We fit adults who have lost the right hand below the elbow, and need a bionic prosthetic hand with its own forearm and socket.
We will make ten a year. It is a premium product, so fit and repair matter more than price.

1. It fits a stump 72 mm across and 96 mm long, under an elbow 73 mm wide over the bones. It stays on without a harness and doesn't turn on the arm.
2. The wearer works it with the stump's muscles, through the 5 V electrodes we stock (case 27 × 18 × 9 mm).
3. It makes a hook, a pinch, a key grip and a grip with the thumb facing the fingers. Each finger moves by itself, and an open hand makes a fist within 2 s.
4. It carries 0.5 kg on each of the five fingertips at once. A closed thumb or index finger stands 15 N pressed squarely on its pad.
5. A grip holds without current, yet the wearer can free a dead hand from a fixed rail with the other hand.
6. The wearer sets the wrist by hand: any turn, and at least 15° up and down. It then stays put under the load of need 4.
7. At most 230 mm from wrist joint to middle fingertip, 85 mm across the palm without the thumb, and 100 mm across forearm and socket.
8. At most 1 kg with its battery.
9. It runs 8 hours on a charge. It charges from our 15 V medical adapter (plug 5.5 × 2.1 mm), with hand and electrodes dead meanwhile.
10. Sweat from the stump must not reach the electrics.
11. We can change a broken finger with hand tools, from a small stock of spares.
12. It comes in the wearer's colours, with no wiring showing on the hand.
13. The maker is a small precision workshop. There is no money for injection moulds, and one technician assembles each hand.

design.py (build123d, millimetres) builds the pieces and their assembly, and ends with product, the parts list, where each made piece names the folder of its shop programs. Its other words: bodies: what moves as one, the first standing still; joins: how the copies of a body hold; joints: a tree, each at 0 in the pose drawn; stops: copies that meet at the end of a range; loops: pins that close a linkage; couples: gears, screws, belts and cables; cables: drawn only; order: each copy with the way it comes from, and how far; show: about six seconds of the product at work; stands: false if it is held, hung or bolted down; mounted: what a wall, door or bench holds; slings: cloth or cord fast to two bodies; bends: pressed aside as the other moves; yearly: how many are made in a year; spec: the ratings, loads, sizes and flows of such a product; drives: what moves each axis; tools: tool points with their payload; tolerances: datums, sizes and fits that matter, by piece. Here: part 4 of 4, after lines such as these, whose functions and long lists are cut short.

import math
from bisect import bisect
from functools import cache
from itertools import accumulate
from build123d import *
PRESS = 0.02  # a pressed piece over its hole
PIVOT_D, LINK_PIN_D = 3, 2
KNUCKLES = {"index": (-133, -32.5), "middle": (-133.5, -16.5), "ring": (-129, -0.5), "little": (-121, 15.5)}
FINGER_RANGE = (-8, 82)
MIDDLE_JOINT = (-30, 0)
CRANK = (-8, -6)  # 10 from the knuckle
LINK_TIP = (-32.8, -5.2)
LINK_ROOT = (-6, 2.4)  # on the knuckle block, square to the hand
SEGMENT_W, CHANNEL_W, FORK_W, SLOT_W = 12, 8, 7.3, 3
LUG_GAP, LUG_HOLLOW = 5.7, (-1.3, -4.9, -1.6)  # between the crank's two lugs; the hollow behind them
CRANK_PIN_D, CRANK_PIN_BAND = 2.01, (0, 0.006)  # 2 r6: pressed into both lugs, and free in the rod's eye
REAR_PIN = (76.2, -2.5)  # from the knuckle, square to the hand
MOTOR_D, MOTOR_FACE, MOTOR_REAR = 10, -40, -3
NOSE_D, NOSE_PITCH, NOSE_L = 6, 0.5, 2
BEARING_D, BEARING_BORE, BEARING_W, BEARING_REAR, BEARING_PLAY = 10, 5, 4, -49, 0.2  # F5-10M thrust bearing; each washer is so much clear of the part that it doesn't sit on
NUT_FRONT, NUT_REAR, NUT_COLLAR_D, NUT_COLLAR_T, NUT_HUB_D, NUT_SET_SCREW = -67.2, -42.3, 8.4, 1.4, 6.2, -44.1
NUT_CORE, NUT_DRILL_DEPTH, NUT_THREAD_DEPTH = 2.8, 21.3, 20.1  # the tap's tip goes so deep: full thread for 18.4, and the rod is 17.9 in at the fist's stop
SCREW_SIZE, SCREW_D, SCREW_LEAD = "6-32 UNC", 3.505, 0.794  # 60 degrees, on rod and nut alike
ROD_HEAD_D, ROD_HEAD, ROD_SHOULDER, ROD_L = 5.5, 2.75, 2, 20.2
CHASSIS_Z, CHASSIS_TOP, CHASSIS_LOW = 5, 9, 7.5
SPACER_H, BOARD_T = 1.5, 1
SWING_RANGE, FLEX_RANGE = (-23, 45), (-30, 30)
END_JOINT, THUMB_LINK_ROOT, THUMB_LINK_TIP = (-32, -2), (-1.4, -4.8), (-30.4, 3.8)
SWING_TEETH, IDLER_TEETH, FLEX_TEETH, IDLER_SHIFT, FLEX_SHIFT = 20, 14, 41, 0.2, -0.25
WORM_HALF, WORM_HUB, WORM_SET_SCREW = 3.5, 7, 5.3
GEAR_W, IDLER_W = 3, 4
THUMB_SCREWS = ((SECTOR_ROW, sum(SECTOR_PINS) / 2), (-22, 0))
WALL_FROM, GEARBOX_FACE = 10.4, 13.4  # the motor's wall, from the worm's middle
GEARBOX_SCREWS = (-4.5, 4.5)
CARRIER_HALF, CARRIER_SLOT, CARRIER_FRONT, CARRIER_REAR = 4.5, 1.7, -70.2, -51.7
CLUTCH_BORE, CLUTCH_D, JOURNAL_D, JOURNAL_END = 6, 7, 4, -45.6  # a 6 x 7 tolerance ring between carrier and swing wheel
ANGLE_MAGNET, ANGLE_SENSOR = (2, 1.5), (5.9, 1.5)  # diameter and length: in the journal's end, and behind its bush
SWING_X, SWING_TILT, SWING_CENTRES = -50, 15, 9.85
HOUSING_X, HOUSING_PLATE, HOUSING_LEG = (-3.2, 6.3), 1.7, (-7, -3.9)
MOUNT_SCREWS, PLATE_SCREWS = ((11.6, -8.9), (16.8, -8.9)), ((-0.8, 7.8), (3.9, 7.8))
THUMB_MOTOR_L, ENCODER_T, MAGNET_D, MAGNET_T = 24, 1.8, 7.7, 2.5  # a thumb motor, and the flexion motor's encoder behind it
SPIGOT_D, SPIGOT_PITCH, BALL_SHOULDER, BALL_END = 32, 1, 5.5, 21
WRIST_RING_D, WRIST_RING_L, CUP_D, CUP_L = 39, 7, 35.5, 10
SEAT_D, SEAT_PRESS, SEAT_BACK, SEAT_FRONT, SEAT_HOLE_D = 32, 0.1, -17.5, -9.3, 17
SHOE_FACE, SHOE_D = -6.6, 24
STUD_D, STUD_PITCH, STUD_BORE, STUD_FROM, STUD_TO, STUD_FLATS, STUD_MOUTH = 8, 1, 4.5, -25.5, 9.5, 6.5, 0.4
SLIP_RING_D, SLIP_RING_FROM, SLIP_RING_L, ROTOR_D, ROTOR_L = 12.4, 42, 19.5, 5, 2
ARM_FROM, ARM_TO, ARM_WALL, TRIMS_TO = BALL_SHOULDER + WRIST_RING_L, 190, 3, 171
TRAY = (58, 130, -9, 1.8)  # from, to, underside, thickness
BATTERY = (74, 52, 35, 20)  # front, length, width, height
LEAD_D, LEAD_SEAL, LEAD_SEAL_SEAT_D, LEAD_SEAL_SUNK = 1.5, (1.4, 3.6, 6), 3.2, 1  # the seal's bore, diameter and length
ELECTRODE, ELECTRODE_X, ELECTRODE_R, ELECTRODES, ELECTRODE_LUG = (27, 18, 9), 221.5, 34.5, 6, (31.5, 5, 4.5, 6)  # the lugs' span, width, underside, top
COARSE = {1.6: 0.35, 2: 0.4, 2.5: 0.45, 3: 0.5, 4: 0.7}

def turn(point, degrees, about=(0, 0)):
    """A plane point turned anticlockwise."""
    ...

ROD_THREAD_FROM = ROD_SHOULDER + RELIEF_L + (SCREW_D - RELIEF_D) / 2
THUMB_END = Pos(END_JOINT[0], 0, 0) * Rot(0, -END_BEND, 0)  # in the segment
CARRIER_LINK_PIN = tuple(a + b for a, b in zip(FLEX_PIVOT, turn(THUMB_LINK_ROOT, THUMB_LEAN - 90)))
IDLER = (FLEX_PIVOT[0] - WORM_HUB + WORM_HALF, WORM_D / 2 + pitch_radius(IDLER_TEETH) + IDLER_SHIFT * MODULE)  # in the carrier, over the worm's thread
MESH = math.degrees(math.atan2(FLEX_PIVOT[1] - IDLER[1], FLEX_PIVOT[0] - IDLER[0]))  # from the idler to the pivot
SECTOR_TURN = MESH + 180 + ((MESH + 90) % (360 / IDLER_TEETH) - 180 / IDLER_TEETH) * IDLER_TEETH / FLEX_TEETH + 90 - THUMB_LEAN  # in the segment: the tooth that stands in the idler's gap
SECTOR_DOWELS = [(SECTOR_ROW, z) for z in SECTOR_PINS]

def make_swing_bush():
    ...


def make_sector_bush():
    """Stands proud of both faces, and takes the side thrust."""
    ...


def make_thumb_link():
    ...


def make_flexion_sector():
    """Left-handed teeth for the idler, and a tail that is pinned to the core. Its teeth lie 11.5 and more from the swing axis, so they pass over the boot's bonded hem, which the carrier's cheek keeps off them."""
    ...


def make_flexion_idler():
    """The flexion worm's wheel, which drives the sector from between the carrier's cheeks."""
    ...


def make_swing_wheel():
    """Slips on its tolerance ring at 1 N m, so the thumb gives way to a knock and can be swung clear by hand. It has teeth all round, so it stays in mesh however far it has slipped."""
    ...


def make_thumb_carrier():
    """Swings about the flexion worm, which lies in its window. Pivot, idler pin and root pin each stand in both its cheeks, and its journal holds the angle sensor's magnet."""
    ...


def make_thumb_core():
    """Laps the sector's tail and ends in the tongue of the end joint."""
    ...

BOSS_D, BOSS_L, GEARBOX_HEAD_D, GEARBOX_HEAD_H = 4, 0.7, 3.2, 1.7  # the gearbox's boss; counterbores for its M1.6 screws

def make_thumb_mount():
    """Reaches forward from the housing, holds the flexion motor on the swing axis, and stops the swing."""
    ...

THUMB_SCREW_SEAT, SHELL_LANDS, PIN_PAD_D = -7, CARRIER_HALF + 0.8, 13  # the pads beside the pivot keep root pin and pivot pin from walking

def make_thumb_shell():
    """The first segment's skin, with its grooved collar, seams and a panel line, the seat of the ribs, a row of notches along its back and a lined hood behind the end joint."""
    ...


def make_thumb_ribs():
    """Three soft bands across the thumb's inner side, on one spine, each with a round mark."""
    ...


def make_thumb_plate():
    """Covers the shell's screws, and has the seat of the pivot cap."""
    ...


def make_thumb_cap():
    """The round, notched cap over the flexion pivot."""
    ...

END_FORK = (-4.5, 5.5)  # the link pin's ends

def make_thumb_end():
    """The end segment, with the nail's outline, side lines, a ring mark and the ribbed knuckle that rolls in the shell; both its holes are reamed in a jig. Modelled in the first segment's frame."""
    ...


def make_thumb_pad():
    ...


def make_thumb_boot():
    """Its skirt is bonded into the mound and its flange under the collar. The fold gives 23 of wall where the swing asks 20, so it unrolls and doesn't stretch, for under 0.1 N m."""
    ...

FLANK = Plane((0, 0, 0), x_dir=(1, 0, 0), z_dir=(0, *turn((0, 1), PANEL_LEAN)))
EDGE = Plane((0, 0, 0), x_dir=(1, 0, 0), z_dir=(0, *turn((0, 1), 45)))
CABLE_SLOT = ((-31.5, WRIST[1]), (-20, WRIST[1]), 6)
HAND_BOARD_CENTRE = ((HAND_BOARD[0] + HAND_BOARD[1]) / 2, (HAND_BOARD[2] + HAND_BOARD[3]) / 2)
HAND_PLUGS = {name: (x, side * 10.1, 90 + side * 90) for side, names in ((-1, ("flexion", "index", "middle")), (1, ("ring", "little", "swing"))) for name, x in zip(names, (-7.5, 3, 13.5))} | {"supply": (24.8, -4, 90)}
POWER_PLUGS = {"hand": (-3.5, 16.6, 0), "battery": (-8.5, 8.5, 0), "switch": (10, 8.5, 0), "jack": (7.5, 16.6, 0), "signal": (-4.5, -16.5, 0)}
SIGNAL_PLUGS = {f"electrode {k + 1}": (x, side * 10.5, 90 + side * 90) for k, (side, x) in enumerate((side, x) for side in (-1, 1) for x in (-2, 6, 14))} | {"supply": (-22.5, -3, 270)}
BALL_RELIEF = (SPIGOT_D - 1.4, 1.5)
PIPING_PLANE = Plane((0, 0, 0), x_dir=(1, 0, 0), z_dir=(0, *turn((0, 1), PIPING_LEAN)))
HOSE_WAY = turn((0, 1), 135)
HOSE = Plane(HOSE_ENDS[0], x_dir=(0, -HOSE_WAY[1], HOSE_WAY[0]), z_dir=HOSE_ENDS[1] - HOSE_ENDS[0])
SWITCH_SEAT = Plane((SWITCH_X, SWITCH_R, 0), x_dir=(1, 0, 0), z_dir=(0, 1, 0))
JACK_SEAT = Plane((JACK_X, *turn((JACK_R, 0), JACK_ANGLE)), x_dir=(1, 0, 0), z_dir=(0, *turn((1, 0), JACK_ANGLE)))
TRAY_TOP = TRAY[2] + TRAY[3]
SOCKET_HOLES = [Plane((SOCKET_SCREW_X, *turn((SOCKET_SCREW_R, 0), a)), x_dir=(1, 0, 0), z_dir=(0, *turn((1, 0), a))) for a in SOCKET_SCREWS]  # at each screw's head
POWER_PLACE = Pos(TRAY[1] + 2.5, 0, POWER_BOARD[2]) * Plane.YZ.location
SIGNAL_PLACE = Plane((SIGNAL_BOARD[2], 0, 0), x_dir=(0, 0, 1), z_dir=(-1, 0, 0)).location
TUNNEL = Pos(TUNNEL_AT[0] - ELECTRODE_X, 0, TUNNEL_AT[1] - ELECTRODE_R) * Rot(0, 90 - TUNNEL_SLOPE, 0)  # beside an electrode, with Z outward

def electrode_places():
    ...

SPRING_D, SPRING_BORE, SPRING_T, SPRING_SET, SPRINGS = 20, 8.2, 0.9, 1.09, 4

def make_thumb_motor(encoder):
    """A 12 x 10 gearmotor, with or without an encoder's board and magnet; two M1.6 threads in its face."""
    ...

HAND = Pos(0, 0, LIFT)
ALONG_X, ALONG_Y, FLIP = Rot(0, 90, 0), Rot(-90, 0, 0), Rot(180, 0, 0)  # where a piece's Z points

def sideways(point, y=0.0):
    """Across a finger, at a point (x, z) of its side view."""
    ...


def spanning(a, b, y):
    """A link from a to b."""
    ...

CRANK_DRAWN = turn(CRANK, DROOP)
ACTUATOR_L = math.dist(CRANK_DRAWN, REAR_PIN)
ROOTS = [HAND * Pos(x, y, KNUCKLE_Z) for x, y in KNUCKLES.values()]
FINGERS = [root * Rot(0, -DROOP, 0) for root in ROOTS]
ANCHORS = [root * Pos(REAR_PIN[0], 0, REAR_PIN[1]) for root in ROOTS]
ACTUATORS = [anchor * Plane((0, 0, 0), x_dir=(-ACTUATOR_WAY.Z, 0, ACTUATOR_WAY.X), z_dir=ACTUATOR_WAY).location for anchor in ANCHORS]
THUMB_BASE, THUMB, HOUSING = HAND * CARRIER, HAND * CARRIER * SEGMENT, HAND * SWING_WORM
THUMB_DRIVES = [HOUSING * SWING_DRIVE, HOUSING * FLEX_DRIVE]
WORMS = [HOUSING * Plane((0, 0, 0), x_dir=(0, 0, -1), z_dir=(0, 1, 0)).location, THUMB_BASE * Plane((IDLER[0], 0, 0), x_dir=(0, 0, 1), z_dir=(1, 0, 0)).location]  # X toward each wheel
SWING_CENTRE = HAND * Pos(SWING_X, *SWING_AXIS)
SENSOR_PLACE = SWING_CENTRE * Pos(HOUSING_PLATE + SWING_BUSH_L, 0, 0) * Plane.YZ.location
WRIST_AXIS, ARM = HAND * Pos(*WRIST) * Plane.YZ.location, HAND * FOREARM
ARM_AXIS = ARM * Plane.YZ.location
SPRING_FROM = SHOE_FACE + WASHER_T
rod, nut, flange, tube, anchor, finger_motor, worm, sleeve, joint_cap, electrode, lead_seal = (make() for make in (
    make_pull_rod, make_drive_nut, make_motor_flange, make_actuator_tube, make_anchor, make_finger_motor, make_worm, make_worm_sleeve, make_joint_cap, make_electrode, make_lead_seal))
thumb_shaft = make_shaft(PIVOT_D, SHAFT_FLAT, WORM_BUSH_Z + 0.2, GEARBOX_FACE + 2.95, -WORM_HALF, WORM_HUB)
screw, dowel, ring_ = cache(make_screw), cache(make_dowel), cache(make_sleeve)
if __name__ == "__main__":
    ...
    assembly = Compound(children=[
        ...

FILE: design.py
        HOUSING * make_thumb_mount(),  # Thumb mount-1
        *[HOUSING * Pos(HOUSING_X[1], *at) * ALONG_X * screw("ISO4762", 2.5, 10) for at in MOUNT_SCREWS],  # Mount screw
        THUMB_DRIVES[0] * make_thumb_motor(encoder=False),  # Swing motor-1
        THUMB_DRIVES[1] * make_thumb_motor(encoder=True),  # Flexion motor-1
        WORMS[0] * Rot(0, 0, 180) * thumb_shaft,  # Swing motor shaft-1
        WORMS[1] * Pos(0, 0, WORM_HUB - WORM_HALF) * Rot(0, 180, 0) * thumb_shaft,  # Flexion motor shaft-1
        *[at * Pos(x, 0, WALL_FROM + GEARBOX_HEAD_H) * FLIP * screw("ISO4762", 1.6, 3) for at in THUMB_DRIVES for x in GEARBOX_SCREWS],  # Gearbox screw
        *[at * sleeve for at in THUMB_DRIVES],  # Worm sleeve
        *[at * worm for at in WORMS],  # Worm
        SWING_CENTRE * Pos(HOUSING_PLATE, 0, 0) * ALONG_X * make_swing_bush(),  # Swing bush-1
        SWING_CENTRE * Plane.YZ.location * Rot(0, 0, 90 - SWING_TILT) * make_swing_wheel(),  # Swing wheel-1
        SWING_CENTRE * ALONG_X * ring_(CLUTCH_BORE - PRESS, CLUTCH_D + PRESS, -GEAR_W / 2, GEAR_W / 2),  # Clutch ring-1
        THUMB_BASE * make_thumb_carrier(),  # Thumb carrier-1
        THUMB_BASE * Pos(JOURNAL_END, 0, 0) * ALONG_X * ring_(0, ANGLE_MAGNET[0], -ANGLE_MAGNET[1], 0),  # Angle magnet-1
        SENSOR_PLACE * ring_(0, ANGLE_SENSOR[0], 0, ANGLE_SENSOR[1]),  # Angle sensor-1
        THUMB_BASE * Pos(IDLER[0], 0, IDLER[1]) * Plane.XZ.location * Rot(0, 0, -90) * make_flexion_idler(),  # Flexion idler-1
        THUMB_BASE * sideways(IDLER, -4) * dowel(PIVOT_D, 8),  # Idler pin-1
        THUMB_BASE * sideways(CARRIER_LINK_PIN, -5) * dowel(LINK_PIN_D, 10),  # Root pin-1
        THUMB_BASE * make_thumb_boot(),  # Thumb boot-1
        *[THUMB * sideways(point, -4) * dowel(PIVOT_D, 8) for point in ((0, 0), END_JOINT)],  # Thumb pin
        THUMB * Plane.XZ.location * Rot(0, 0, SECTOR_TURN) * make_flexion_sector(),  # Flexion sector-1
        THUMB * ALONG_Y * make_sector_bush(),  # Sector bush-1
        THUMB * make_thumb_core(),  # Thumb core-1
        *[THUMB * sideways(at, -3.6) * dowel(2, 5) for at in SECTOR_DOWELS],  # Core dowel
        THUMB * spanning(THUMB_LINK_ROOT, THUMB_LINK_TIP, CARRIER_SLOT + 0.1) * make_thumb_link(),  # Thumb link-1
        THUMB * sideways(THUMB_LINK_TIP, END_FORK[0]) * dowel(LINK_PIN_D, END_FORK[1] - END_FORK[0]),  # Thumb link pin-1
        THUMB * make_thumb_shell(),  # Thumb shell-1
        *[THUMB * sideways(at, THUMB_SCREW_SEAT) * FLIP * screw("ISO10642", 2, 8) for at in THUMB_SCREWS],  # Thumb screw
        THUMB * make_thumb_ribs(),  # Thumb ribs-1
        THUMB * make_thumb_plate(),  # Thumb plate-1
        THUMB * make_thumb_cap(),  # Thumb cap-1
        THUMB * make_thumb_end(),  # Thumb end-1
        *[THUMB * sideways(END_JOINT) * side * joint_cap for side in (Pos(), FLIP)],  # Joint cap
        THUMB * THUMB_END * make_thumb_pad(),  # Thumb pad-1
    ])


# ================================================================ product
def spot(place, *at):
    return [round(v, 3) for v in (place * Pos(*at or (0, 0, 0))).position]


def way(place, *along):
    return [round(v, 5) for v in (place * Pos(*along)).position - place.position]


def some(name, *numbers):
    return [f"{name}-{n}" for n in numbers]


def ones(*names):
    return [f"{name}-1" for name in names]


def pair(name, n):
    return some(name, 2 * n - 1, 2 * n)


def thread(male, d, pitch, z0, z1, x=0):
    return {"male": male, "d": d, "pitch": pitch, "from": [x, 0, z0], "to": [x, 0, z1]}


def put(copies, place=None, along=(0, 0, 1), travel=20):
    step = {"put": [copies] if isinstance(copies, str) else copies}
    return step | {"from": way(place, *along), "travel": travel} if place else step


def group(name, *steps):
    return {"group": name, "steps": list(steps)}


SILVER, ORANGE, DARK = "#c9ccd0 paint", "#d2560f paint", "#34373a paint"
ALLOY, TOUGH_ALLOY, BRONZE, STEEL, RUBBER = "aluminium 6061-T6", "aluminium 7075-T6", "phosphor bronze", "stainless steel 303", "rubber EPDM"
NEOPRENE = "rubber CR"  # bonds well and bears the gears' grease
MADE = {
    ("PA12", SILVER): ("Top panel", "Side trim", "Far trim", "Under panel", "Cuff plate", "Piping clip", "Back shell", "Vent frame", "Wedge panel", "Square panel", "Knuckle panel", "Side strip", "Palm shell", "Knuckle cover", "Tip cap",
                       "Thumb shell", "Thumb cap", "Thumb end", "Joint cap", "Screw plug"),
    ("PA12", ORANGE): ("Forearm shell", "Vent", "Knuckle fairing", "Outer segment", "Thumb plate"),
    ("PA12", DARK): ("Back frame", "Edge panel", "Mound seat"),
    ("PA12", "white paint"): ("Socket",),
    ("PA12", "white plastic"): ("Tray", "Slip ring holder"),
    (RUBBER, "#d2560f rubber"): ("Edge ribs", "Heel pad", "Thumb ribs"),
    (RUBBER, "#c9ccd0 rubber"): ("Finger pad", "Thumb pad"),
    (RUBBER, "#34373a rubber"): ("Piping",),
    (NEOPRENE, "#d2560f rubber"): ("Thumb boot",),
    (NEOPRENE, "#c9ccd0 rubber"): ("Thumb mound",),
    (TOUGH_ALLOY, "aluminium"): ("Chassis", "Anchor", "Swing housing", "Thumb mount", "Actuator tube"),
    (TOUGH_ALLOY, "anodised aluminium"): ("Knuckle block", "First segment", "Finger core", "Thumb carrier", "Thumb core"),
    (ALLOY, "aluminium"): ("Round cap", "Wrist cup", "Wrist platform"),
    (ALLOY, "#7d6420 anodised aluminium"): ("Wrist ring",),
    (BRONZE, "bronze"): ("Pivot bush", "Sector bush", "Swing bush", "Worm sleeve", "Flexion idler", "Swing wheel", "Pull rod", "Motor flange"),
    (STEEL, "stainless steel"): ("Drive nut", "Wrist ball"),
    (STEEL, "blackened steel"): ("Crank pin",),
    ("alloy steel 42CrMo4", "blackened steel"): ("Worm", "Flexion sector", "Motor plate", "Wrist stud"),  # the worm 50 HRC, the rest as sold; screws and gears run in molybdenum grease
    ("stainless steel 304", "stainless steel"): ("Finger link", "Thumb link", "Wrist washer"),
    ("acetal (POM)", "black plastic"): ("Wrist seat", "Wrist shoe"),
    ("FR4", "green"): ("Hand board", "Power board", "Signal board")}
THREADS = {
    "Pull rod": [thread(True, SCREW_D, SCREW_LEAD, ROD_THREAD_FROM, ROD_L)],
    "Drive nut": [thread(False, SCREW_D, SCREW_LEAD, NUT_FRONT, NUT_FRONT + NUT_THREAD_DEPTH)],
    "Wrist ball": [thread(True, SPIGOT_D, SPIGOT_PITCH, BALL_SHOULDER + BALL_RELIEF[1], BALL_END)],
    "Wrist ring": [thread(False, SPIGOT_D, SPIGOT_PITCH, BALL_SHOULDER, ARM_FROM)],
    "Wrist cup": [thread(False, SPIGOT_D, SPIGOT_PITCH, ARM_FROM, ARM_FROM + CUP_L)],
    "Wrist stud": [thread(True, STUD_D, STUD_PITCH, STUD_FROM, STUD_TO)],
    "Wrist platform": [thread(False, STUD_D, STUD_PITCH, STUD_FROM, SEAT_BACK)]}
# Screws into metal, set screws, motor noses and the wrist stud go in with thread lock; loaded countersunk screws are class 10.9, cap screws 12.9.
STANDARD = {
    "Board screw": "ISO7045 M2x4", "Tray screw": "ISO7045 M2x5", "Hand board screw": "ISO7045 M2x6", "Socket screw": "ISO10642 M3x8", "Platform screw": "ISO10642 M3x10", "Housing screw": "ISO10642 M2.5x8",
    "Block screw": "ISO10642 M2x8", "Thumb screw": "ISO10642 M2x8", "Short screw": "ISO10642 M2x6", "Anchor screw": "ISO10642 M2.5x6", "Cover screw": "ISO10642 M2x3", "Shell screw": "ISO4762 M2x10", "Plate screw": "ISO4762 M2x6",
    "Mount screw": "ISO4762 M2.5x10", "Gearbox screw": "ISO4762 M1.6x3", "Set screw": "ISO4026 M2x2", "Insert": "INSERT M2x3", "Socket insert": "INSERT M3x4", "Jack nut": "ISO4035 M8x1", "Wrist nut": "ISO10511 M8x1",
    "Flange peg": "ISO10642 M2x3", "Keeper screw": "ISO7045 M2x3", "Root pin": "ISO2338 2x10", "Idler pin": "ISO2338 3x8", "Platform dowel": "ISO2338 2x8", "Core dowel": "ISO2338 2x5", "Cap pin": "ISO2338 1.5x12", "Pivot pin": "ISO2338 3x12", "Thumb pin": "ISO2338 3x8",
    "Link pin": "ISO2338 2x6", "Thumb link pin": "ISO2338 2x10", "Rear pin": "ISO2338 2x12", "Socket O-ring": "ORING 69x3", "Power switch": "SWITCH rocker", "Charging jack": "JACK 5.5x2.1"}
FINGER_MOTOR = "coreless gear motor 10 mm 6 V 3 W, planetary 25:1, 500 rpm, 45 mNm lasting and 100 brief, with encoder"
SWING_MOTOR, FLEXION_MOTOR = (f"gear motor 12 x 10 mm 6 V 3 W, {kind}" for kind in ("250:1, 76 mNm, long shaft", "150:1, 58 mNm, long shaft, with encoder"))
BEARING = "thrust ball bearing F5-10M 5 x 10 x 4, 830 N static"
GEARBOX_THREADS = [thread(False, 1.6, COARSE[1.6], GEARBOX_FACE, GEARBOX_FACE + 2.2, x) for x in GEARBOX_SCREWS]
UNITS = {
    "Finger motor": (FINGER_MOTOR, "steel", "steel", 16), "Finger motor shaft": (FINGER_MOTOR, "steel", "steel", 0.2), "Swing motor": (SWING_MOTOR, "steel", "steel", 10), "Swing motor shaft": (SWING_MOTOR, "steel", "steel", 1.2),
    "Flexion motor": (FLEXION_MOTOR, "steel", "steel", 10), "Flexion motor shaft": (FLEXION_MOTOR, "steel", "steel", 1.2), "Bearing outer ring": (BEARING, "steel", "steel", 0.6), "Bearing inner ring": (BEARING, "steel", "steel", 0.6),
    "Battery": ("lithium polymer battery 2S 103450, 7.4 V 2000 mAh, with protection, balancer and thermistor", "plastic", "#2a4d8f plastic", 80), "Electrode": ("myoelectric electrode 27 x 18, 5 V, with amplifier", "plastic", "grey plastic", 4.5),
    "Electrode band": ("elastic band 20 mm", "fabric", "black fabric", 3), "Conduit": ("corrugated conduit 9 mm", "PA6", "grey plastic", 1.5),
    "Disc spring": ("disc spring DIN 2093, 20 x 8.2 x 0.9, 1.45 free", "spring steel", "blackened steel", 1.8), "Slip ring": ("capsule slip ring 12.4 x 19.5, 6 x 2 A", "plastic", "black plastic", 5),
    "Spacer": ("nylon spacer 4 x 2.2 x 1.5", "PA6", "white plastic", 0.02), "Clutch ring": ("tolerance ring 6 x 7 x 3, slips at 1 N m", "spring steel", "steel", 0.1),
    "Angle sensor": ("magnetic angle sensor 5.9 x 1.5, 3.3 V, absolute, 12 bit serial", "plastic", "black plastic", 0.1), "Angle magnet": ("magnet NdFeB 2 x 1.5, magnetised across", "steel", "nickel", 0.04),
    "Lead seal": ("silicone wire seal 3.6 x 1.4 x 6", "silicone", "grey rubber", 0.06), "Rotor sleeve": ("heat-shrink sleeve, adhesive-lined, 4.4 x 3.2 as shrunk", "TPE", "black plastic", 0.5)}

PIECES = {name: {"folder": name.lower().replace(" ", "_"), "material": material, "finish": finish} for (material, finish), names in MADE.items() for name in names}
PIECES |= {name: {"bought": size} for name, size in STANDARD.items()}
PIECES |= {name: dict(zip(("bought", "material", "finish", "grams"), unit)) for name, unit in UNITS.items()}
THREADS |= {"Finger motor": [thread(True, NOSE_D, NOSE_PITCH, MOTOR_FACE, MOTOR_FACE - NOSE_L)], "Swing motor": GEARBOX_THREADS, "Flexion motor": GEARBOX_THREADS}
for name, threads in THREADS.items():
    PIECES[name]["threads"] = threads
for name in ("Cover screw", "Keeper screw"):
    PIECES[name]["finish"] = "blackened steel"

BACK_PANELS = ones("Vent frame", "Vent", "Wedge panel", "Square panel", "Knuckle panel", "Side strip")
ARM_TRIMS = ones("Top panel", "Side trim", "Far trim", "Under panel", "Cuff plate", "Piping", "Piping clip", "Conduit")
UP, DOWN, LEFT, RIGHT, AHEAD, BACK = (0, 0, 1), (0, 0, -1), (0, -1, 0), (0, 1, 0), (-1, 0, 0), (1, 0, 0)

bodies = {
    "forearm": ones("Forearm shell"),
    "hand": [*ones("Chassis", "Wrist platform", "Wrist seat", "Wrist shoe", "Wrist stud", "Wrist washer", "Wrist nut", "Hand board", "Back shell", "Back frame", "Knuckle fairing", "Round cap", "Palm shell", "Edge panel",
                   "Edge ribs", "Heel pad", "Mound seat", "Thumb mound", "Thumb boot", "Swing housing", "Motor plate", "Thumb mount", "Swing motor", "Flexion motor", "Swing bush", "Angle sensor", "Screw plug",
                   "Rotor sleeve"), *BACK_PANELS,
             *(copy for name in ("Platform screw", "Platform dowel", "Spacer", "Hand board screw", "Housing screw", "Plate screw", "Mount screw", "Worm sleeve") for copy in pair(name, 1)),
             *some("Shell screw", 1, 2, 3), *some("Insert", 1, 2, 3), *some("Disc spring", 1, 2, 3, 4), *some("Gearbox screw", 1, 2, 3, 4),
             *some("Block screw", *range(1, 7)), *pair("Short screw", 1), *some("Anchor screw", 1, 2, 3, 4), "Pivot bush-19"],
    "thumb carrier": [*ones("Thumb carrier", "Swing wheel", "Clutch ring", "Angle magnet", "Root pin", "Idler pin", "Thumb pin"), "Pivot bush-20"],
    "flexion idler": ones("Flexion idler"),
    "thumb": [*ones("Flexion sector", "Sector bush", "Thumb core", "Thumb shell", "Thumb ribs", "Thumb plate", "Thumb cap"), *pair("Core dowel", 1), *pair("Thumb screw", 1), "Thumb pin-2"],
    "thumb end": [*ones("Thumb end", "Thumb pad"), *pair("Pivot bush", 9), *pair("Joint cap", 1), "Thumb link pin-1"],
    "thumb link": ones("Thumb link"),
    "swing worm": [*ones("Worm", "Swing motor shaft"), "Set screw-5"],
    "flexion worm": ["Worm-2", "Flexion motor shaft-1", "Set screw-6"]}
# For service the thumb end's two pins are pressed out, thumb shell, boot and mound lift off as one, and the palm shell is then free.
joins = [
    *([trim, "Forearm shell-1", "glue"] for trim in [*ARM_TRIMS, "Wrist cup-1"]), ["Battery-1", "Tray-1", "glue"], ["Power switch-1", "Forearm shell-1", "press"],
    *([electrode, "Electrode band-1", "glue"] for electrode in some("Electrode", *range(1, ELECTRODES + 1))),
    *([insert, host, "press"] for insert, host in zip(some("Insert", *range(1, 11)), ones("Back frame", *["Back shell"] * 2, *["Forearm shell"] * 2, *["Tray"] * 2, *["Socket"] * 3))),
    *([insert, "Socket-1", "press"] for insert in some("Socket insert", 1, 2, 3)), ["Slip ring-1", "Slip ring holder-1", "glue"], ["Rotor sleeve-1", "Wrist stud-1", "glue"],
    *([seal, "Socket-1", "press"] for seal in some("Lead seal", *range(1, ELECTRODES + 1))),
    *([piece, "Wrist platform-1", "press"] for piece in ["Wrist seat-1", *pair("Platform dowel", 1)]),
    *([panel, "Back frame-1", "glue"] for panel in [*BACK_PANELS, "Back shell-1", "Knuckle fairing-1"]), ["Round cap-1", "Back shell-1", "glue"],
    *([piece, "Palm shell-1", "glue"] for piece in ones("Edge panel", "Edge ribs", "Heel pad", "Mound seat", "Screw plug")), ["Thumb mound-1", "Mound seat-1", "glue"],
    *(["Thumb boot-1", piece, "glue"] for piece in ones("Thumb mound", "Thumb shell")),
    ["Worm sleeve-1", "Motor plate-1", "press"], ["Worm sleeve-2", "Thumb mount-1", "press"], ["Pivot bush-19", "Swing housing-1", "press"], ["Swing bush-1", "Swing housing-1", "press"],
    *([piece, "Thumb carrier-1", "press"] for piece in ("Pivot bush-20", "Root pin-1", "Idler pin-1", "Thumb pin-1", "Clutch ring-1")), ["Swing wheel-1", "Clutch ring-1", "press"],
    ["Angle magnet-1", "Thumb carrier-1", "glue"], ["Angle sensor-1", "Swing housing-1", "glue"],
    *([dowel_, host, "press"] for dowel_ in pair("Core dowel", 1) for host in ones("Thumb core", "Flexion sector")), ["Thumb pin-2", "Thumb core-1", "press"], ["Sector bush-1", "Flexion sector-1", "press"],
    *([piece, "Thumb shell-1", "glue"] for piece in ones("Thumb ribs", "Thumb plate", "Thumb cap")), *([piece, "Thumb end-1", "glue"] for piece in ["Thumb pad-1", *pair("Joint cap", 1)]),
    *([piece, "Thumb end-1", "press"] for piece in [*pair("Pivot bush", 9), "Thumb link pin-1"])]
joints = [
    {"name": "wrist", "type": "ball", "on": "forearm", "moves": "hand", "at": spot(WRIST_AXIS), "axis": [1, 0, 0], "range": {"tilt": [-17, 4], "lean": [-33, 3], "turn": [-180, 180]}, "holds_by": ["Wrist shoe-1", "Wrist ball-1"]},
    {"name": "thumb swing", "type": "hinge", "on": "hand", "moves": "thumb carrier", "at": spot(SWING_CENTRE), "axis": [1, 0, 0], "range": list(SWING_RANGE)},
    {"name": "thumb flexion", "type": "hinge", "on": "thumb carrier", "moves": "thumb", "at": spot(THUMB), "axis": way(THUMB, *LEFT), "range": list(FLEX_RANGE)},
    {"name": "thumb end", "type": "hinge", "on": "thumb", "moves": "thumb end", "at": spot(THUMB * sideways(END_JOINT)), "axis": way(THUMB, *LEFT)},
    {"name": "thumb link", "type": "hinge", "on": "thumb carrier", "moves": "thumb link", "at": spot(THUMB * sideways(THUMB_LINK_ROOT, 2.4)), "axis": way(THUMB, *LEFT)},
    {"name": "flexion idler", "type": "hinge", "on": "thumb carrier", "moves": "flexion idler", "at": spot(THUMB_BASE * sideways(IDLER)), "axis": way(THUMB, *LEFT)},
    *({"name": name, "type": "hinge", "on": on, "moves": name, "at": spot(at), "axis": way(at, *UP)} for name, on, at in zip(("swing worm", "flexion worm"), ("hand", "thumb carrier"), WORMS))]
loops = [{"between": ["thumb link", "thumb end"], "at": spot(THUMB * sideways(THUMB_LINK_TIP, 2.4)), "axis": way(THUMB, *LEFT)}]
couples = [{"follows": "swing worm", "drive": "thumb swing", "ratio": SWING_TEETH, "between": ["Worm-1", "Swing wheel-1"]},
           {"follows": "flexion idler", "drive": "thumb flexion", "ratio": -FLEX_TEETH / IDLER_TEETH, "between": ones("Flexion idler", "Flexion sector")},
           {"follows": "flexion worm", "drive": "flexion idler", "ratio": -IDLER_TEETH, "between": ["Worm-2", "Flexion idler-1"]}]
# Rated at 0.5 A; peak where the bridges chop, at 1 A for a finger and 0.83 A for the thumb; speed running free on 7.4 V. The worms pass on three tenths.
# A finger's screw passes on 38 hundredths: 135 N rated, 270 N peak and 8.2 mm/s. On the crank's lever as drawn, 7.4, the pad gives 9 and 19 N; 14.1 of stroke close the finger in 1.7 s.
# Screws and worms hold a grip without current. The swing slips by hand, a finger's crank pin shears, and the controller opens the hand before the pack runs out.
drives = [{"joint": "thumb swing", "by": ones("Swing motor", "Swing motor shaft"), "rated": 0.42, "peak": 0.87, "speed": 46},
          {"joint": "thumb flexion", "by": ones("Flexion motor", "Flexion motor shaft"), "rated": 0.65, "peak": 1.35, "speed": 38, "with": "thumb swing"}]
tools = [{"on": "Thumb pad-1", "at": spot(THUMB * THUMB_END, -22, 0, -6.5), "payload_kg": 0.5}]
STROKE = [round(ACTUATOR_L - math.dist(turn(CRANK_DRAWN, angle), REAR_PIN), 2) for angle in FINGER_RANGE]
stops = [*({"joint": "thumb swing", "at": end, "between": ones("Thumb carrier", "Thumb mount")} for end in SWING_RANGE),
         *({"joint": "thumb flexion", "at": end, "between": ones("Flexion sector", "Root pin")} for end in FLEX_RANGE)]
finger_steps, module_steps = [], []

for n, (name, root, finger, anchor_at, actuator) in enumerate(zip(KNUCKLES, ROOTS, FINGERS, ANCHORS, ACTUATORS), 1):
    own = lambda *names: [f"{piece}-{n}" for piece in names]
    knuckle_bushes, middle_bushes, pivots = pair("Pivot bush", n), pair("Pivot bush", 4 + n), pair("Pivot pin", n)
    pegs, tip_pin = pair("Flange peg", n), f"Link pin-{4 + n}"
    bodies["hand"] += [*own("Knuckle block", "Link pin", "Anchor", "Rear pin"), *knuckle_bushes]
    bodies |= {name: [*own("First segment", "Knuckle cover", "Crank pin", "Keeper screw"), *pivots, *pair("Cover screw", n)], f"{name} outer": [*own("Finger core", "Outer segment", "Tip cap", "Cap pin", "Finger pad"), *middle_bushes, tip_pin],
               f"{name} link": own("Finger link"), f"{name} actuator": [*own("Actuator tube", "Motor flange", "Finger motor", "Bearing outer ring"), *pegs],
               f"{name} nut": own("Drive nut", "Set screw", "Finger motor shaft", "Bearing inner ring"), f"{name} rod": own("Pull rod")}
    pressed = {"Knuckle block": [*knuckle_bushes, *own("Link pin")], "First segment": [*pivots, *own("Crank pin")], "Anchor": own("Rear pin"), "Finger core": [*middle_bushes, tip_pin]}
    bonded = {"Finger core": own("Outer segment", "Tip cap", "Cap pin"), "Tip cap": own("Finger pad")}
    joins += [[piece, *own(host), how] for how, hosts in (("press", pressed), ("glue", bonded)) for host, pieces in hosts.items() for piece in pieces]
    joints += [
        {"name": name, "type": "hinge", "on": "hand", "moves": name, "at": spot(root), "axis": list(LEFT), "range": list(FINGER_RANGE)},
        {"name": f"{name} middle joint", "type": "hinge", "on": name, "moves": f"{name} outer", "at": spot(finger * sideways(MIDDLE_JOINT)), "axis": list(LEFT)},
        {"name": f"{name} link", "type": "hinge", "on": "hand", "moves": f"{name} link", "at": spot(root * sideways(LINK_ROOT)), "axis": list(LEFT)},
        {"name": f"{name} rock", "type": "hinge", "on": "hand", "moves": f"{name} actuator", "at": spot(anchor_at), "axis": list(LEFT)},
        {"name": f"{name} nut", "type": "hinge", "on": f"{name} actuator", "moves": f"{name} nut", "at": spot(actuator, 0, 0, BEARING_REAR - BEARING_W), "axis": way(actuator, *UP)},
        {"name": f"{name} stroke", "type": "slide", "on": f"{name} actuator", "moves": f"{name} rod", "at": spot(actuator, 0, 0, NUT_FRONT), "axis": way(actuator, *UP), "range": list(STROKE)}]
    couples.append({"follows": f"{name} nut", "drive": f"{name} stroke", "ratio": -360 / SCREW_LEAD, "between": own("Drive nut", "Pull rod")})
    loops += [{"between": [f"{name} link", f"{name} outer"], "at": spot(finger * sideways(LINK_TIP)), "axis": list(LEFT)}, {"between": [f"{name} rod", name], "at": spot(finger * sideways(CRANK)), "axis": list(LEFT)}]
    drives.append({"joint": name, "by": own("Finger motor", "Finger motor shaft"), "rated": 1.0, "peak": 2.0, "speed": 53})
    stops += [{"joint": name, "at": end, "between": own(piece, "First segment")} for end, piece in zip(FINGER_RANGE, ("Finger core", "Knuckle block"))]
    tools.append({"on": f"Finger pad-{n}", "at": spot(finger, -63, 0, -8), "payload_kg": 0.5})
    finger_steps += [
        group(f"{name} motor", put(own("Finger motor", "Finger motor shaft")), put(own("Motor flange"), actuator, DOWN, 12)),
        group(f"{name} actuator", put(own("Drive nut")), put(f"@{name} motor", actuator, UP, 10), put(own("Set screw"), actuator, BACK, 8), put(own("Bearing outer ring", "Bearing inner ring"), actuator, DOWN, 20),
              put(own("Actuator tube"), actuator, DOWN, 72), put(pegs[0], actuator, RIGHT, 5), put(pegs[1], actuator, LEFT, 5), put(own("Anchor"), root, UP, 14),
              put(own("Rear pin"), root, LEFT, 14), put(own("Pull rod"), actuator, DOWN, 8)),
        group(f"{name} knuckle", put(own("Knuckle block")), put(knuckle_bushes[0], root, RIGHT, 5), put(knuckle_bushes[1], root, LEFT, 5)),
        group(f"{name} finger", put(own("Finger core")), put(middle_bushes[0], root, RIGHT, 6), put(middle_bushes[1], root, LEFT, 6), put(own("Finger link"), finger, DOWN, 14), put(tip_pin, root, LEFT, 12),
              put(own("Outer segment"), finger, AHEAD, 40), put(own("Tip cap"), finger, AHEAD, 16), put(own("Cap pin"), root, LEFT, 14), put(own("Finger pad"), finger, (-0.2, 0, -1), 8),
              put(f"@{name} knuckle", root, BACK, 12), put(own("Link pin"), root, LEFT, 10),
              put(own("First segment"), finger, DOWN, 16), put(pivots, root, LEFT, 14), put(f"@{name} actuator", root, DOWN, 20), put(own("Crank pin"), root, RIGHT, 14), put(own("Keeper screw"), root, RIGHT, 6),
              put(own("Knuckle cover"), finger, UP, 22), put(pair("Cover screw", n), root, RIGHT, 6))]
    module_steps += [put(f"@{name} finger", HAND, DOWN, 40), *(put(copy, HAND, UP, 12) for copy in [*(pair("Block screw", n) if n < 4 else pair("Short screw", 1)), *own("Anchor screw")])]

swing_drive, flex_drive = THUMB_DRIVES
order = [
    *finger_steps,
    group("swing drive", put("Motor plate-1"), put("Worm sleeve-1", swing_drive, DOWN, 6), put(ones("Swing motor", "Swing motor shaft"), swing_drive, UP, 24), put(pair("Gearbox screw", 1), swing_drive, DOWN, 6),
          put("Worm-1", swing_drive, DOWN, 16), put("Set screw-5", WORMS[0], AHEAD, 5)),
    group("flexion drive", put("Thumb mount-1"), put("Worm sleeve-2", flex_drive, DOWN, 6), put(ones("Flexion motor", "Flexion motor shaft"), flex_drive, UP, 24), put(pair("Gearbox screw", 2), flex_drive, DOWN, 6)),
    group("thumb bone", put("Flexion sector-1"), put("Sector bush-1", THUMB, LEFT, 6), put("Thumb core-1", THUMB, LEFT, 8), put(pair("Core dowel", 1), THUMB, LEFT, 8)),
    group("carrier", put("Thumb carrier-1"), put("Pivot bush-20", THUMB_BASE, AHEAD, 20), put("Angle magnet-1", HAND, BACK, 4), put("Clutch ring-1", HAND, BACK, 8), put("Swing wheel-1", HAND, BACK, 8),
          {"put": ["Flexion idler-1"], "path": [way(THUMB_BASE, 1.5, 0, 0), way(THUMB_BASE, 0, 0, -20)]}, put("Idler pin-1", THUMB, LEFT, 10),
          put("@thumb bone", THUMB_BASE * Rot(0, -MESH, 0), BACK, 30), put("Thumb pin-1", THUMB, LEFT, 10), put("Thumb link-1", THUMB_BASE, AHEAD, 14), put("Root pin-1", THUMB, LEFT, 12), put("Worm-2", THUMB_BASE, DOWN, 12)),
    group("thumb drive", put("Swing housing-1"), put("Swing bush-1", HAND, BACK, 6), put("Pivot bush-19", swing_drive, UP, 20), put("@swing drive", swing_drive, UP, 28), put(pair("Plate screw", 1), swing_drive, UP, 9),
          put("@carrier", HAND, AHEAD, 12), put("@flexion drive", HAND, AHEAD, 32), put(pair("Mount screw", 1), HAND, BACK, 12), put("Set screw-6", WORMS[1], AHEAD, 5), put("Angle sensor-1", HAND, BACK, 5)),
    group("ball", put("Wrist ball-1"), put("Wrist shoe-1", ARM, BACK, 36)),
    group("wrist", put("Wrist platform-1"), put(pair("Platform dowel", 1), HAND, UP, 12), put("Wrist seat-1", HAND, BACK, 12), put("Wrist stud-1", HAND, BACK, 20), put("@ball", HAND, BACK, 24),
          *({"put": [copy], "path": [way(HAND, STUD_TO + 0.3 - z, 0, 0), way(ARM, 22, 0, 0)]} for copy, z in zip(["Wrist washer-1", *some("Disc spring", 1, 2, 3, 4)], [SHOE_FACE, *(SPRING_FROM + k * SPRING_SET for k in range(SPRINGS))])),
          put("Wrist nut-1", HAND, BACK, 26), put("Wrist ring-1", ARM, BACK, 18)),
    group("slip ring", put("Slip ring holder-1"), put("Slip ring-1", ARM, BACK, 18)),
    group("back", put("Back frame-1"), put("Knuckle fairing-1", Location(FLANK), DOWN, 30), put("Back shell-1", HAND, UP, 30), put(some("Insert", 1, 2, 3), HAND, DOWN, 6),
          *(put(panel, Location(FLANK), UP, 10) for panel in BACK_PANELS), put("Round cap-1", HAND, UP, 5)),
    group("thumb shell", put("Thumb shell-1"), put("Thumb ribs-1", THUMB, DOWN, 10)),
    group("thumb end", put("Thumb end-1"), put("Pivot bush-17", THUMB, RIGHT, 8), put("Pivot bush-18", THUMB, LEFT, 8), put("Thumb pad-1", THUMB * THUMB_END, DOWN, 8)),
    group("tray", put("Tray-1"), put(some("Insert", 6, 7), ARM, BACK, 6), put("Power board-1", ARM, BACK, 8), put(some("Board screw", 1, 2), ARM, BACK, 6), put("Battery-1", ARM, UP, 10)),
    group("socket", put("Socket-1"), *(put(f"Electrode-{n}", ARM * at, UP, 8) for n, at in enumerate(electrode_places(), 1)), put("Electrode band-1", ARM, AHEAD, 75),
          *(put(f"Socket insert-{n}", ARM * at.location, UP, 8) for n, at in enumerate(SOCKET_HOLES, 1)), *(put(f"Lead seal-{n}", ARM * at * TUNNEL, UP, 9) for n, at in enumerate(electrode_places(), 1)),
          put("Socket O-ring-1", ARM, AHEAD, 12), put(some("Insert", 8, 9, 10), ARM, AHEAD, 6), put("Signal board-1", ARM, AHEAD, 8), put(some("Board screw", 3, 4, 5), ARM, AHEAD, 6)),
    group("forearm", put("Forearm shell-1"), put("Wrist cup-1", ARM, AHEAD, 12), put(some("Insert", 4, 5), ARM, BACK, 80),
          *(put(trim, ARM, along, 25) for trim, along in zip(ARM_TRIMS, (UP, LEFT, RIGHT, (0, *HOSE_WAY), DOWN, *[PIPING_PLANE.z_dir] * 2, -HOSE.y_dir)))),
    put("Chassis-1"), *module_steps, put("@thumb drive", HAND, DOWN, 40), put(pair("Housing screw", 1), HAND, UP, 12),
    put("@wrist", HAND, DOWN, 30), put(pair("Platform screw", 1), HAND, UP, 14), {"put": ["Rotor sleeve-1"], "in_place": "threaded"}, put("@slip ring", ARM, BACK, 30),
    put(pair("Spacer", 1), HAND, UP, 5), put("Hand board-1", HAND, UP, 8), put(pair("Hand board screw", 1), HAND, UP, 9),
    put("@back", HAND, UP, 45), put("Palm shell-1", HAND, DOWN, 60), put(some("Shell screw", 1, 2, 3), HAND, DOWN, 40),
    *(put(copy, Location(EDGE), DOWN, 10) for copy in ones("Edge ribs", "Edge panel")), put("Heel pad-1", HAND, DOWN, 6), put("Screw plug-1", HAND, DOWN, 8),
    *(put(copy, THUMB_BASE, UP, 50) for copy in ones("Mound seat", "Thumb mound", "Thumb boot")), put("@thumb shell", THUMB, (-0.97, 0, 0.23), 50), put(pair("Thumb screw", 1), THUMB, LEFT, 12),
    put("Thumb plate-1", THUMB, LEFT, 8), put("Thumb cap-1", THUMB, LEFT, 8), put("@thumb end", THUMB, AHEAD, 16), put("Thumb pin-2", THUMB, LEFT, 14), put("Thumb link pin-1", THUMB, RIGHT, 14),
    put("Joint cap-1", THUMB, RIGHT, 6), put("Joint cap-2", THUMB, LEFT, 6),
    put("@forearm", ARM, BACK, 60), put("@tray", ARM, BACK, 165), put(pair("Tray screw", 1), ARM, BACK, 75),
    put("Power switch-1", ARM * SWITCH_SEAT.location, UP, 24), put("Charging jack-1", ARM * JACK_SEAT.location, UP, 18), {"put": ["Jack nut-1"], "path": [way(ARM * JACK_SEAT.location, 0, 0, -12), way(ARM, 50, 0, 0)]},
    put("@socket", ARM, BACK, 45), *(put(f"Socket screw-{n}", ARM * at.location, UP, 10) for n, at in enumerate(SOCKET_HOLES, 1))]


def run(on, place, *points):
    """A lead's way on one body: each point with its direction."""
    return [[on, spot(place, *at), way(place, *Vector(along).normalized())] for at, along in points]


def cable(d, colours, *runs):
    """Cores that lie against each other along one way."""
    points, colours = sum(runs, []), colours.split()
    radius = 0.52 * d / math.sin(math.pi / len(colours)) if colours[1:] else 0
    last = Vector(points[0][2])
    normal, cores = Plane((0, 0, 0), z_dir=last).x_dir, [[] for _ in colours]
    for on, at, along in points:
        ahead = Vector(along)
        normal, last = normal - (last + ahead) * (normal.dot(ahead) / (1 + last.dot(ahead))), ahead
        for k, core in enumerate(cores):
            u, v = turn((radius, 0), 360 * k / len(colours))
            core.append([on, spot(Pos(Vector(at) + normal * u + ahead.cross(normal) * v)), along])
    return [{"d": d, "finish": f"{colour} plastic", "through": core} for colour, core in zip(colours, cores)]


def backward(points):
    return [[on, at, [-v for v in along]] for on, at, along in points[::-1]]


def into_plug(on, board, plug, high=1.5, deep=0):
    """The last stretch, into a plug that lies on its board."""
    x, y, facing = plug
    return run(on, board * Pos(x, y, BOARD_T + high) * Rot(0, 0, facing), ((0, -3 - deep, 0), RIGHT), ((0, 0, 0), RIGHT))


def onto_header(name, offset=0):
    """The last stretch, down into an upright plug on the power board."""
    x, y, _ = POWER_PLUGS[name]
    return run("forearm", ARM * POWER_PLACE * Pos(x + offset, y, BOARD_T), ((0, 0, 9), DOWN), ((0, 0, 0), DOWN))


# 7.4 V (8.4 V full), 3.5 A: from the 2000 mAh pack through 5 A plugs, a 4 A fuse, the switch and the charging interlock, then through the slip ring (two 2 A ways each for supply and ground) and the wrist's stud to the hand board.
# The main cable's contacts are pushed into their plug after it is threaded through the stud, before the back goes on. The power board's plugs face the elbow.
# The electrodes' leads are threaded through their seals and plugged in on the socket. Only the signal board's lead then joins socket and forearm; its loop lets it be plugged in with the socket held 70 clear of the mouth.
# All three boards are coated against damp, but for their plugs.
# Motors: three DRV8833 on the hand board, whose controller reads each motor's current and holds the sum to 3.5 A; one six-core lead to each carries its two leads and its encoder's 3.3 V, ground, A and B.
# The swing has no encoder on its motor: those four cores go to the angle sensor, as 3.3 V, ground, clock and data. It reads the carrier itself, so a slip of the clutch puts no grip off.
# The controller stores the other five counts whenever a drive stops, and screws and worms hold them true, so nothing moves at switching on. A digit is zeroed anew, at 0.3 A on its stop, only when the wearer opens it fully.
# 5 V, 0.1 A: from the power board's regulator by a five-core lead to the signal board, and by three cores in one round jacket to each electrode. 3.3 V, 50 mA: a regulator on hand and signal board.
# Bus: two more cores of the main cable and of the signal board's lead. The switch cuts every drive; the screws and worms then hold by themselves, so there are no brakes.
# Low pack: the signal board sounds its buzzer at 6.9 V; at 6.5 V, ahead of the pack's protection, the hand obeys only "open".
# Charging: a 15 V medical adapter at the jack feeds the power board's 8.4 V, 1 A charger, which reads the pack's thermistor; while it is plugged in, hand and electrodes are off.
MOTOR_CORE_D, SIGNAL_CORE_D, WIRE_D, CORES = 0.55, 0.6, 1.3, "red black grey"  # grey: the encoder's, the bus's or the signal's cores in one sleeve
HAND_BOARD_PLACE = HAND * Pos(*HAND_BOARD_CENTRE, CHASSIS_TOP + SPACER_H)
ENCODER_TAP = ((MOTOR_D / 2 - 0.4, 0, MOTOR_REAR - 2.1), (1, 0, -0.1))
MOTOR_TAIL = GEARBOX_FACE + THUMB_MOTOR_L
LEAD_WAYS = {
    "index": (((-63.3, -32.5, 8.5), (-1, 0, 1.2)), ((-68, -31, 12), (-1, 1.5, 0.8))),
    "middle": (((-63, -17, 7.4), (-0.2, -0.5, 1)), ((-64, -22, 9.75), LEFT), ((-64, -27, 9.9), LEFT), ((-61.2, -30.5, 11.5), (1, 0, 0.4))),
    "ring": (((-59, 0.4, 7.6), (-0.6, 0.6, 1)), ((-65, 5.5, 9.9), (-1, 0.8, 0.1)), ((-75.5, 8.5, 11.3), (-1, 0, 0.3))),
    "little": (((-51.3, 15, 7.8), (-0.7, -0.4, 1)), ((-57, 12.5, 10.2), (-1, -0.4, 0.1)), ((-66, 9.5, 11.3), (-1, -0.6, 0.3))),
    "flexion": (((-93, -39, -7), (0.5, -0.2, 1)), ((-85, -37.5, 6.5), (0.5, 0.4, 1)), ((-81, -31.5, 11.5), (0.4, 1, 0.4))),
    "swing": (((-46, 9, -7), (1, -0.1, 0.4)), ((-37, 6, -1.5), (0.7, -0.4, 0.7)), ((-32.3, 3.2, 7.5), UP), ((-38, 5.5, 13.5), (-1, 0.4, 0.1)), ((-54.5, 8, 13), AHEAD))}
SENSOR_WAY = (((-40, -23.5, -9.5), (0, 1, 0.9)), ((-42, -6, -2), (0, 1, 0.2)), ((-38, 1.5, 0), (1, 0.3, 0.5)), ((-33, 2, 7.5), UP), ((-38.5, 4, 13.5), (-1, 0.4, 0.1)), ((-53, 5.5, 13), (-1, 0, -0.1)))
lead_starts = {name: run(f"{name} actuator", actuator, ENCODER_TAP) for name, actuator in zip(KNUCKLES, ACTUATORS)}
lead_starts |= {"swing": run("hand", swing_drive, ((0, -5, MOTOR_TAIL - 1), LEFT)), "flexion": run("hand", flex_drive, ((-6, 0, MOTOR_TAIL + ENCODER_T / 2), (-1, 0, -0.5)))}
plug_x, *plug_rest = HAND_PLUGS["swing"]

lead_ends = HAND_PLUGS | {"swing": (plug_x - 1.5, *plug_rest)}
cables = [core for name, points in LEAD_WAYS.items()
          for core in cable(MOTOR_CORE_D, "red black" if name == "swing" else CORES, lead_starts[name], run("hand", HAND, *points), into_plug("hand", HAND_BOARD_PLACE, lead_ends[name]))]
cables.extend(cable(MOTOR_CORE_D, CORES, run("hand", SENSOR_PLACE, ((0, 0, ANGLE_SENSOR[1]), UP)), run("hand", HAND, *SENSOR_WAY), into_plug("hand", HAND_BOARD_PLACE, (plug_x + 1, *plug_rest))))

slot_x, slot_y = CABLE_SLOT[0]
cables.extend(cable(WIRE_D, CORES, backward(into_plug("hand", HAND_BOARD_PLACE, HAND_PLUGS["supply"], 2.7, 2)),
                    run("hand", HAND, ((slot_x - 1, slot_y - 8.5, 16), (0.1, 1, 0)), ((slot_x, slot_y - 1, 9), (0.1, 0.1, -1))), run("hand", WRIST_AXIS, ((0, 0, STUD_FROM), UP), ((0, 0, STUD_TO), UP)),
                    run("forearm", ARM_AXIS, ((0, 0, SLIP_RING_FROM - 2), UP), ((0, 0, SLIP_RING_FROM), UP))))
OVER_BATTERY = (((70, -0.5, 8.5), (0.2, 0, 1)), ((81, -3, 18), (1, 0, 0.2)), ((131, 7.5, 29.5), (1, 0.1, 0.3)), ((151, 2, 25), (0.1, -0.7, -1)))
cables.extend(cable(WIRE_D, CORES, run("forearm", ARM, ((SLIP_RING_FROM + SLIP_RING_L, 0, 0), BACK), *OVER_BATTERY), onto_header("hand")))
for k, colour in zip((-1, 0, 1), ("white", "black", "red")):  # thermistor, ground, pack
    y = POWER_PLUGS["battery"][0] + 2.2 * k - 1
    cables.extend(cable(WIRE_D, colour, run("forearm", ARM, ((120, y, TRAY_TOP + BATTERY[3]), UP), ((TRAY[1], y, 24), BACK), ((TRAY[1] + 11, y, 25), BACK), ((151, y, 17), DOWN)), onto_header("battery", 3 * k)))
for k, colour, bend in ((-1, "black", ((153, 8.5, 4.5), (-0.7, -0.1, 1))), (1, "red", ((149.5, 9, 4), (-0.2, -0.4, 1)))):
    cables += [*cable(WIRE_D, "red", run("forearm", ARM * SWITCH_SEAT.location, ((-3.5 * k, 0, -17.1), DOWN)), run("forearm", ARM, bend), onto_header("switch", -1.5 * k)),
               *cable(WIRE_D, colour, run("forearm", ARM * JACK_SEAT.location, ((-1.5 * k, 0, -13), DOWN)), run("forearm", ARM, ((152 - k, 11.5 + k / 2, 14), (-1, -0.6, 0.4))), onto_header("jack", k))]
SERVICE_LOOP = (((151, 3, -12), (0.4, 0.3, 1)), ((154, -5, 1), (0.1, -1, 0.6)), ((156, -20, 3), (0.1, -1, -0.5)), ((157.5, -25, -12), (0.1, 0.3, -1)), ((159, -12, -29.5), (0.2, 1, -0.6)))
cables.extend(cable(SIGNAL_CORE_D, CORES, backward(onto_header("signal")), run("forearm", ARM, *SERVICE_LOOP), into_plug("forearm", ARM * SIGNAL_PLACE, SIGNAL_PLUGS["supply"])))
ELECTRODE_WAYS = (  # each electrode's plug, and its lead's way round the socket's dome
    (1, ((171.5, -7, -22.5), (-0.6, -1, 0.7)), ((167, -21, -10), (-0.2, -0.1, 1))), (4, ((172, 22.5, -10.5), (-1, 0.1, 0.8))), (5, ((172.5, 22.5, 11.5), (-1, 0.1, -0.3))),
    (6, ((173.5, 3.5, 27.5), (-0.6, 1, 0.3)), ((171, 21, 22), (-0.8, 0.4, -1))), (3, ((172, -22, 13.5), (-1, 0, 0.1))), (2, ((172.5, -23.5, -8), (-0.6, -0.1, 1))))
for at, (plug, *points) in zip(electrode_places(), ELECTRODE_WAYS):
    tunnel = run("forearm", ARM * at, ((-ELECTRODE[0] / 2, 0, 7.5), AHEAD)) + run("forearm", ARM * at * TUNNEL, ((0, 0, 2), DOWN), ((0, 0, -15.5), DOWN))
    cables.extend(cable(LEAD_D, "grey", tunnel, run("forearm", ARM, *points), into_plug("forearm", ARM * SIGNAL_PLACE, SIGNAL_PLUGS[f"electrode {plug}"])))


def fingers(angle):
    return dict.fromkeys(KNUCKLES, angle)


WRIST_SET = {"wrist.tilt": 0, "wrist.lean": 0, "wrist.turn": 0}
GRIPS = [  # open, hook, key grip, thumb opposed, pinch, rest
    (fingers(FINGER_RANGE[0]) | {"thumb swing": -20, "thumb flexion": -25}, 0.6), (fingers(66), 1.7), ({"thumb swing": 2, "thumb flexion": 24}, 1.1), (fingers(20) | {"thumb swing": 40, "thumb flexion": -10}, 1.2),
    ({"index": 51, "middle": 51, "thumb flexion": 12}, 0.8), (fingers(0) | {"thumb swing": 0, "thumb flexion": 0}, 1.3)]
product = {
    "name": "Bionic hand",
    "yearly": 10,
    "pieces": PIECES,
    "bodies": bodies,
    "joins": joins,
    "tolerances": {"Crank pin": {"features": [{"at": [CRANK_PIN_D / 2, 0, side * (SEGMENT_W + LUG_GAP) / 4], "size": list(CRANK_PIN_BAND)} for side in (-1, 1)]}},
    "joints": joints,
    "loops": loops,
    "couples": couples,
    "stops": stops,
    "drives": drives,
    "tools": tools,
    "slings": [["Thumb boot-1", "hand", "thumb"],
               ["Rotor sleeve-1", "hand", "forearm"]],
    "bends": [["Thumb mound-1", piece] for piece in ones("Thumb shell", "Thumb plate")] + [["Thumb boot-1", "Thumb carrier-1"]],
    "cables": cables,
    "order": order,
    "show": [{"move": WRIST_SET | grip, "seconds": seconds} for grip, seconds in GRIPS],
    "stands": False,
    "mounted": ["Socket-1"],
    "spec": {"grams": 900, "volts": 7.4, "run_hours": 8,
             "loads": [{"on": tool["on"], "at": tool["at"], "way": way(place, *UP), "newtons": 15} for tool, place in zip(tools, (THUMB * THUMB_END, FINGERS[0]))]},
}
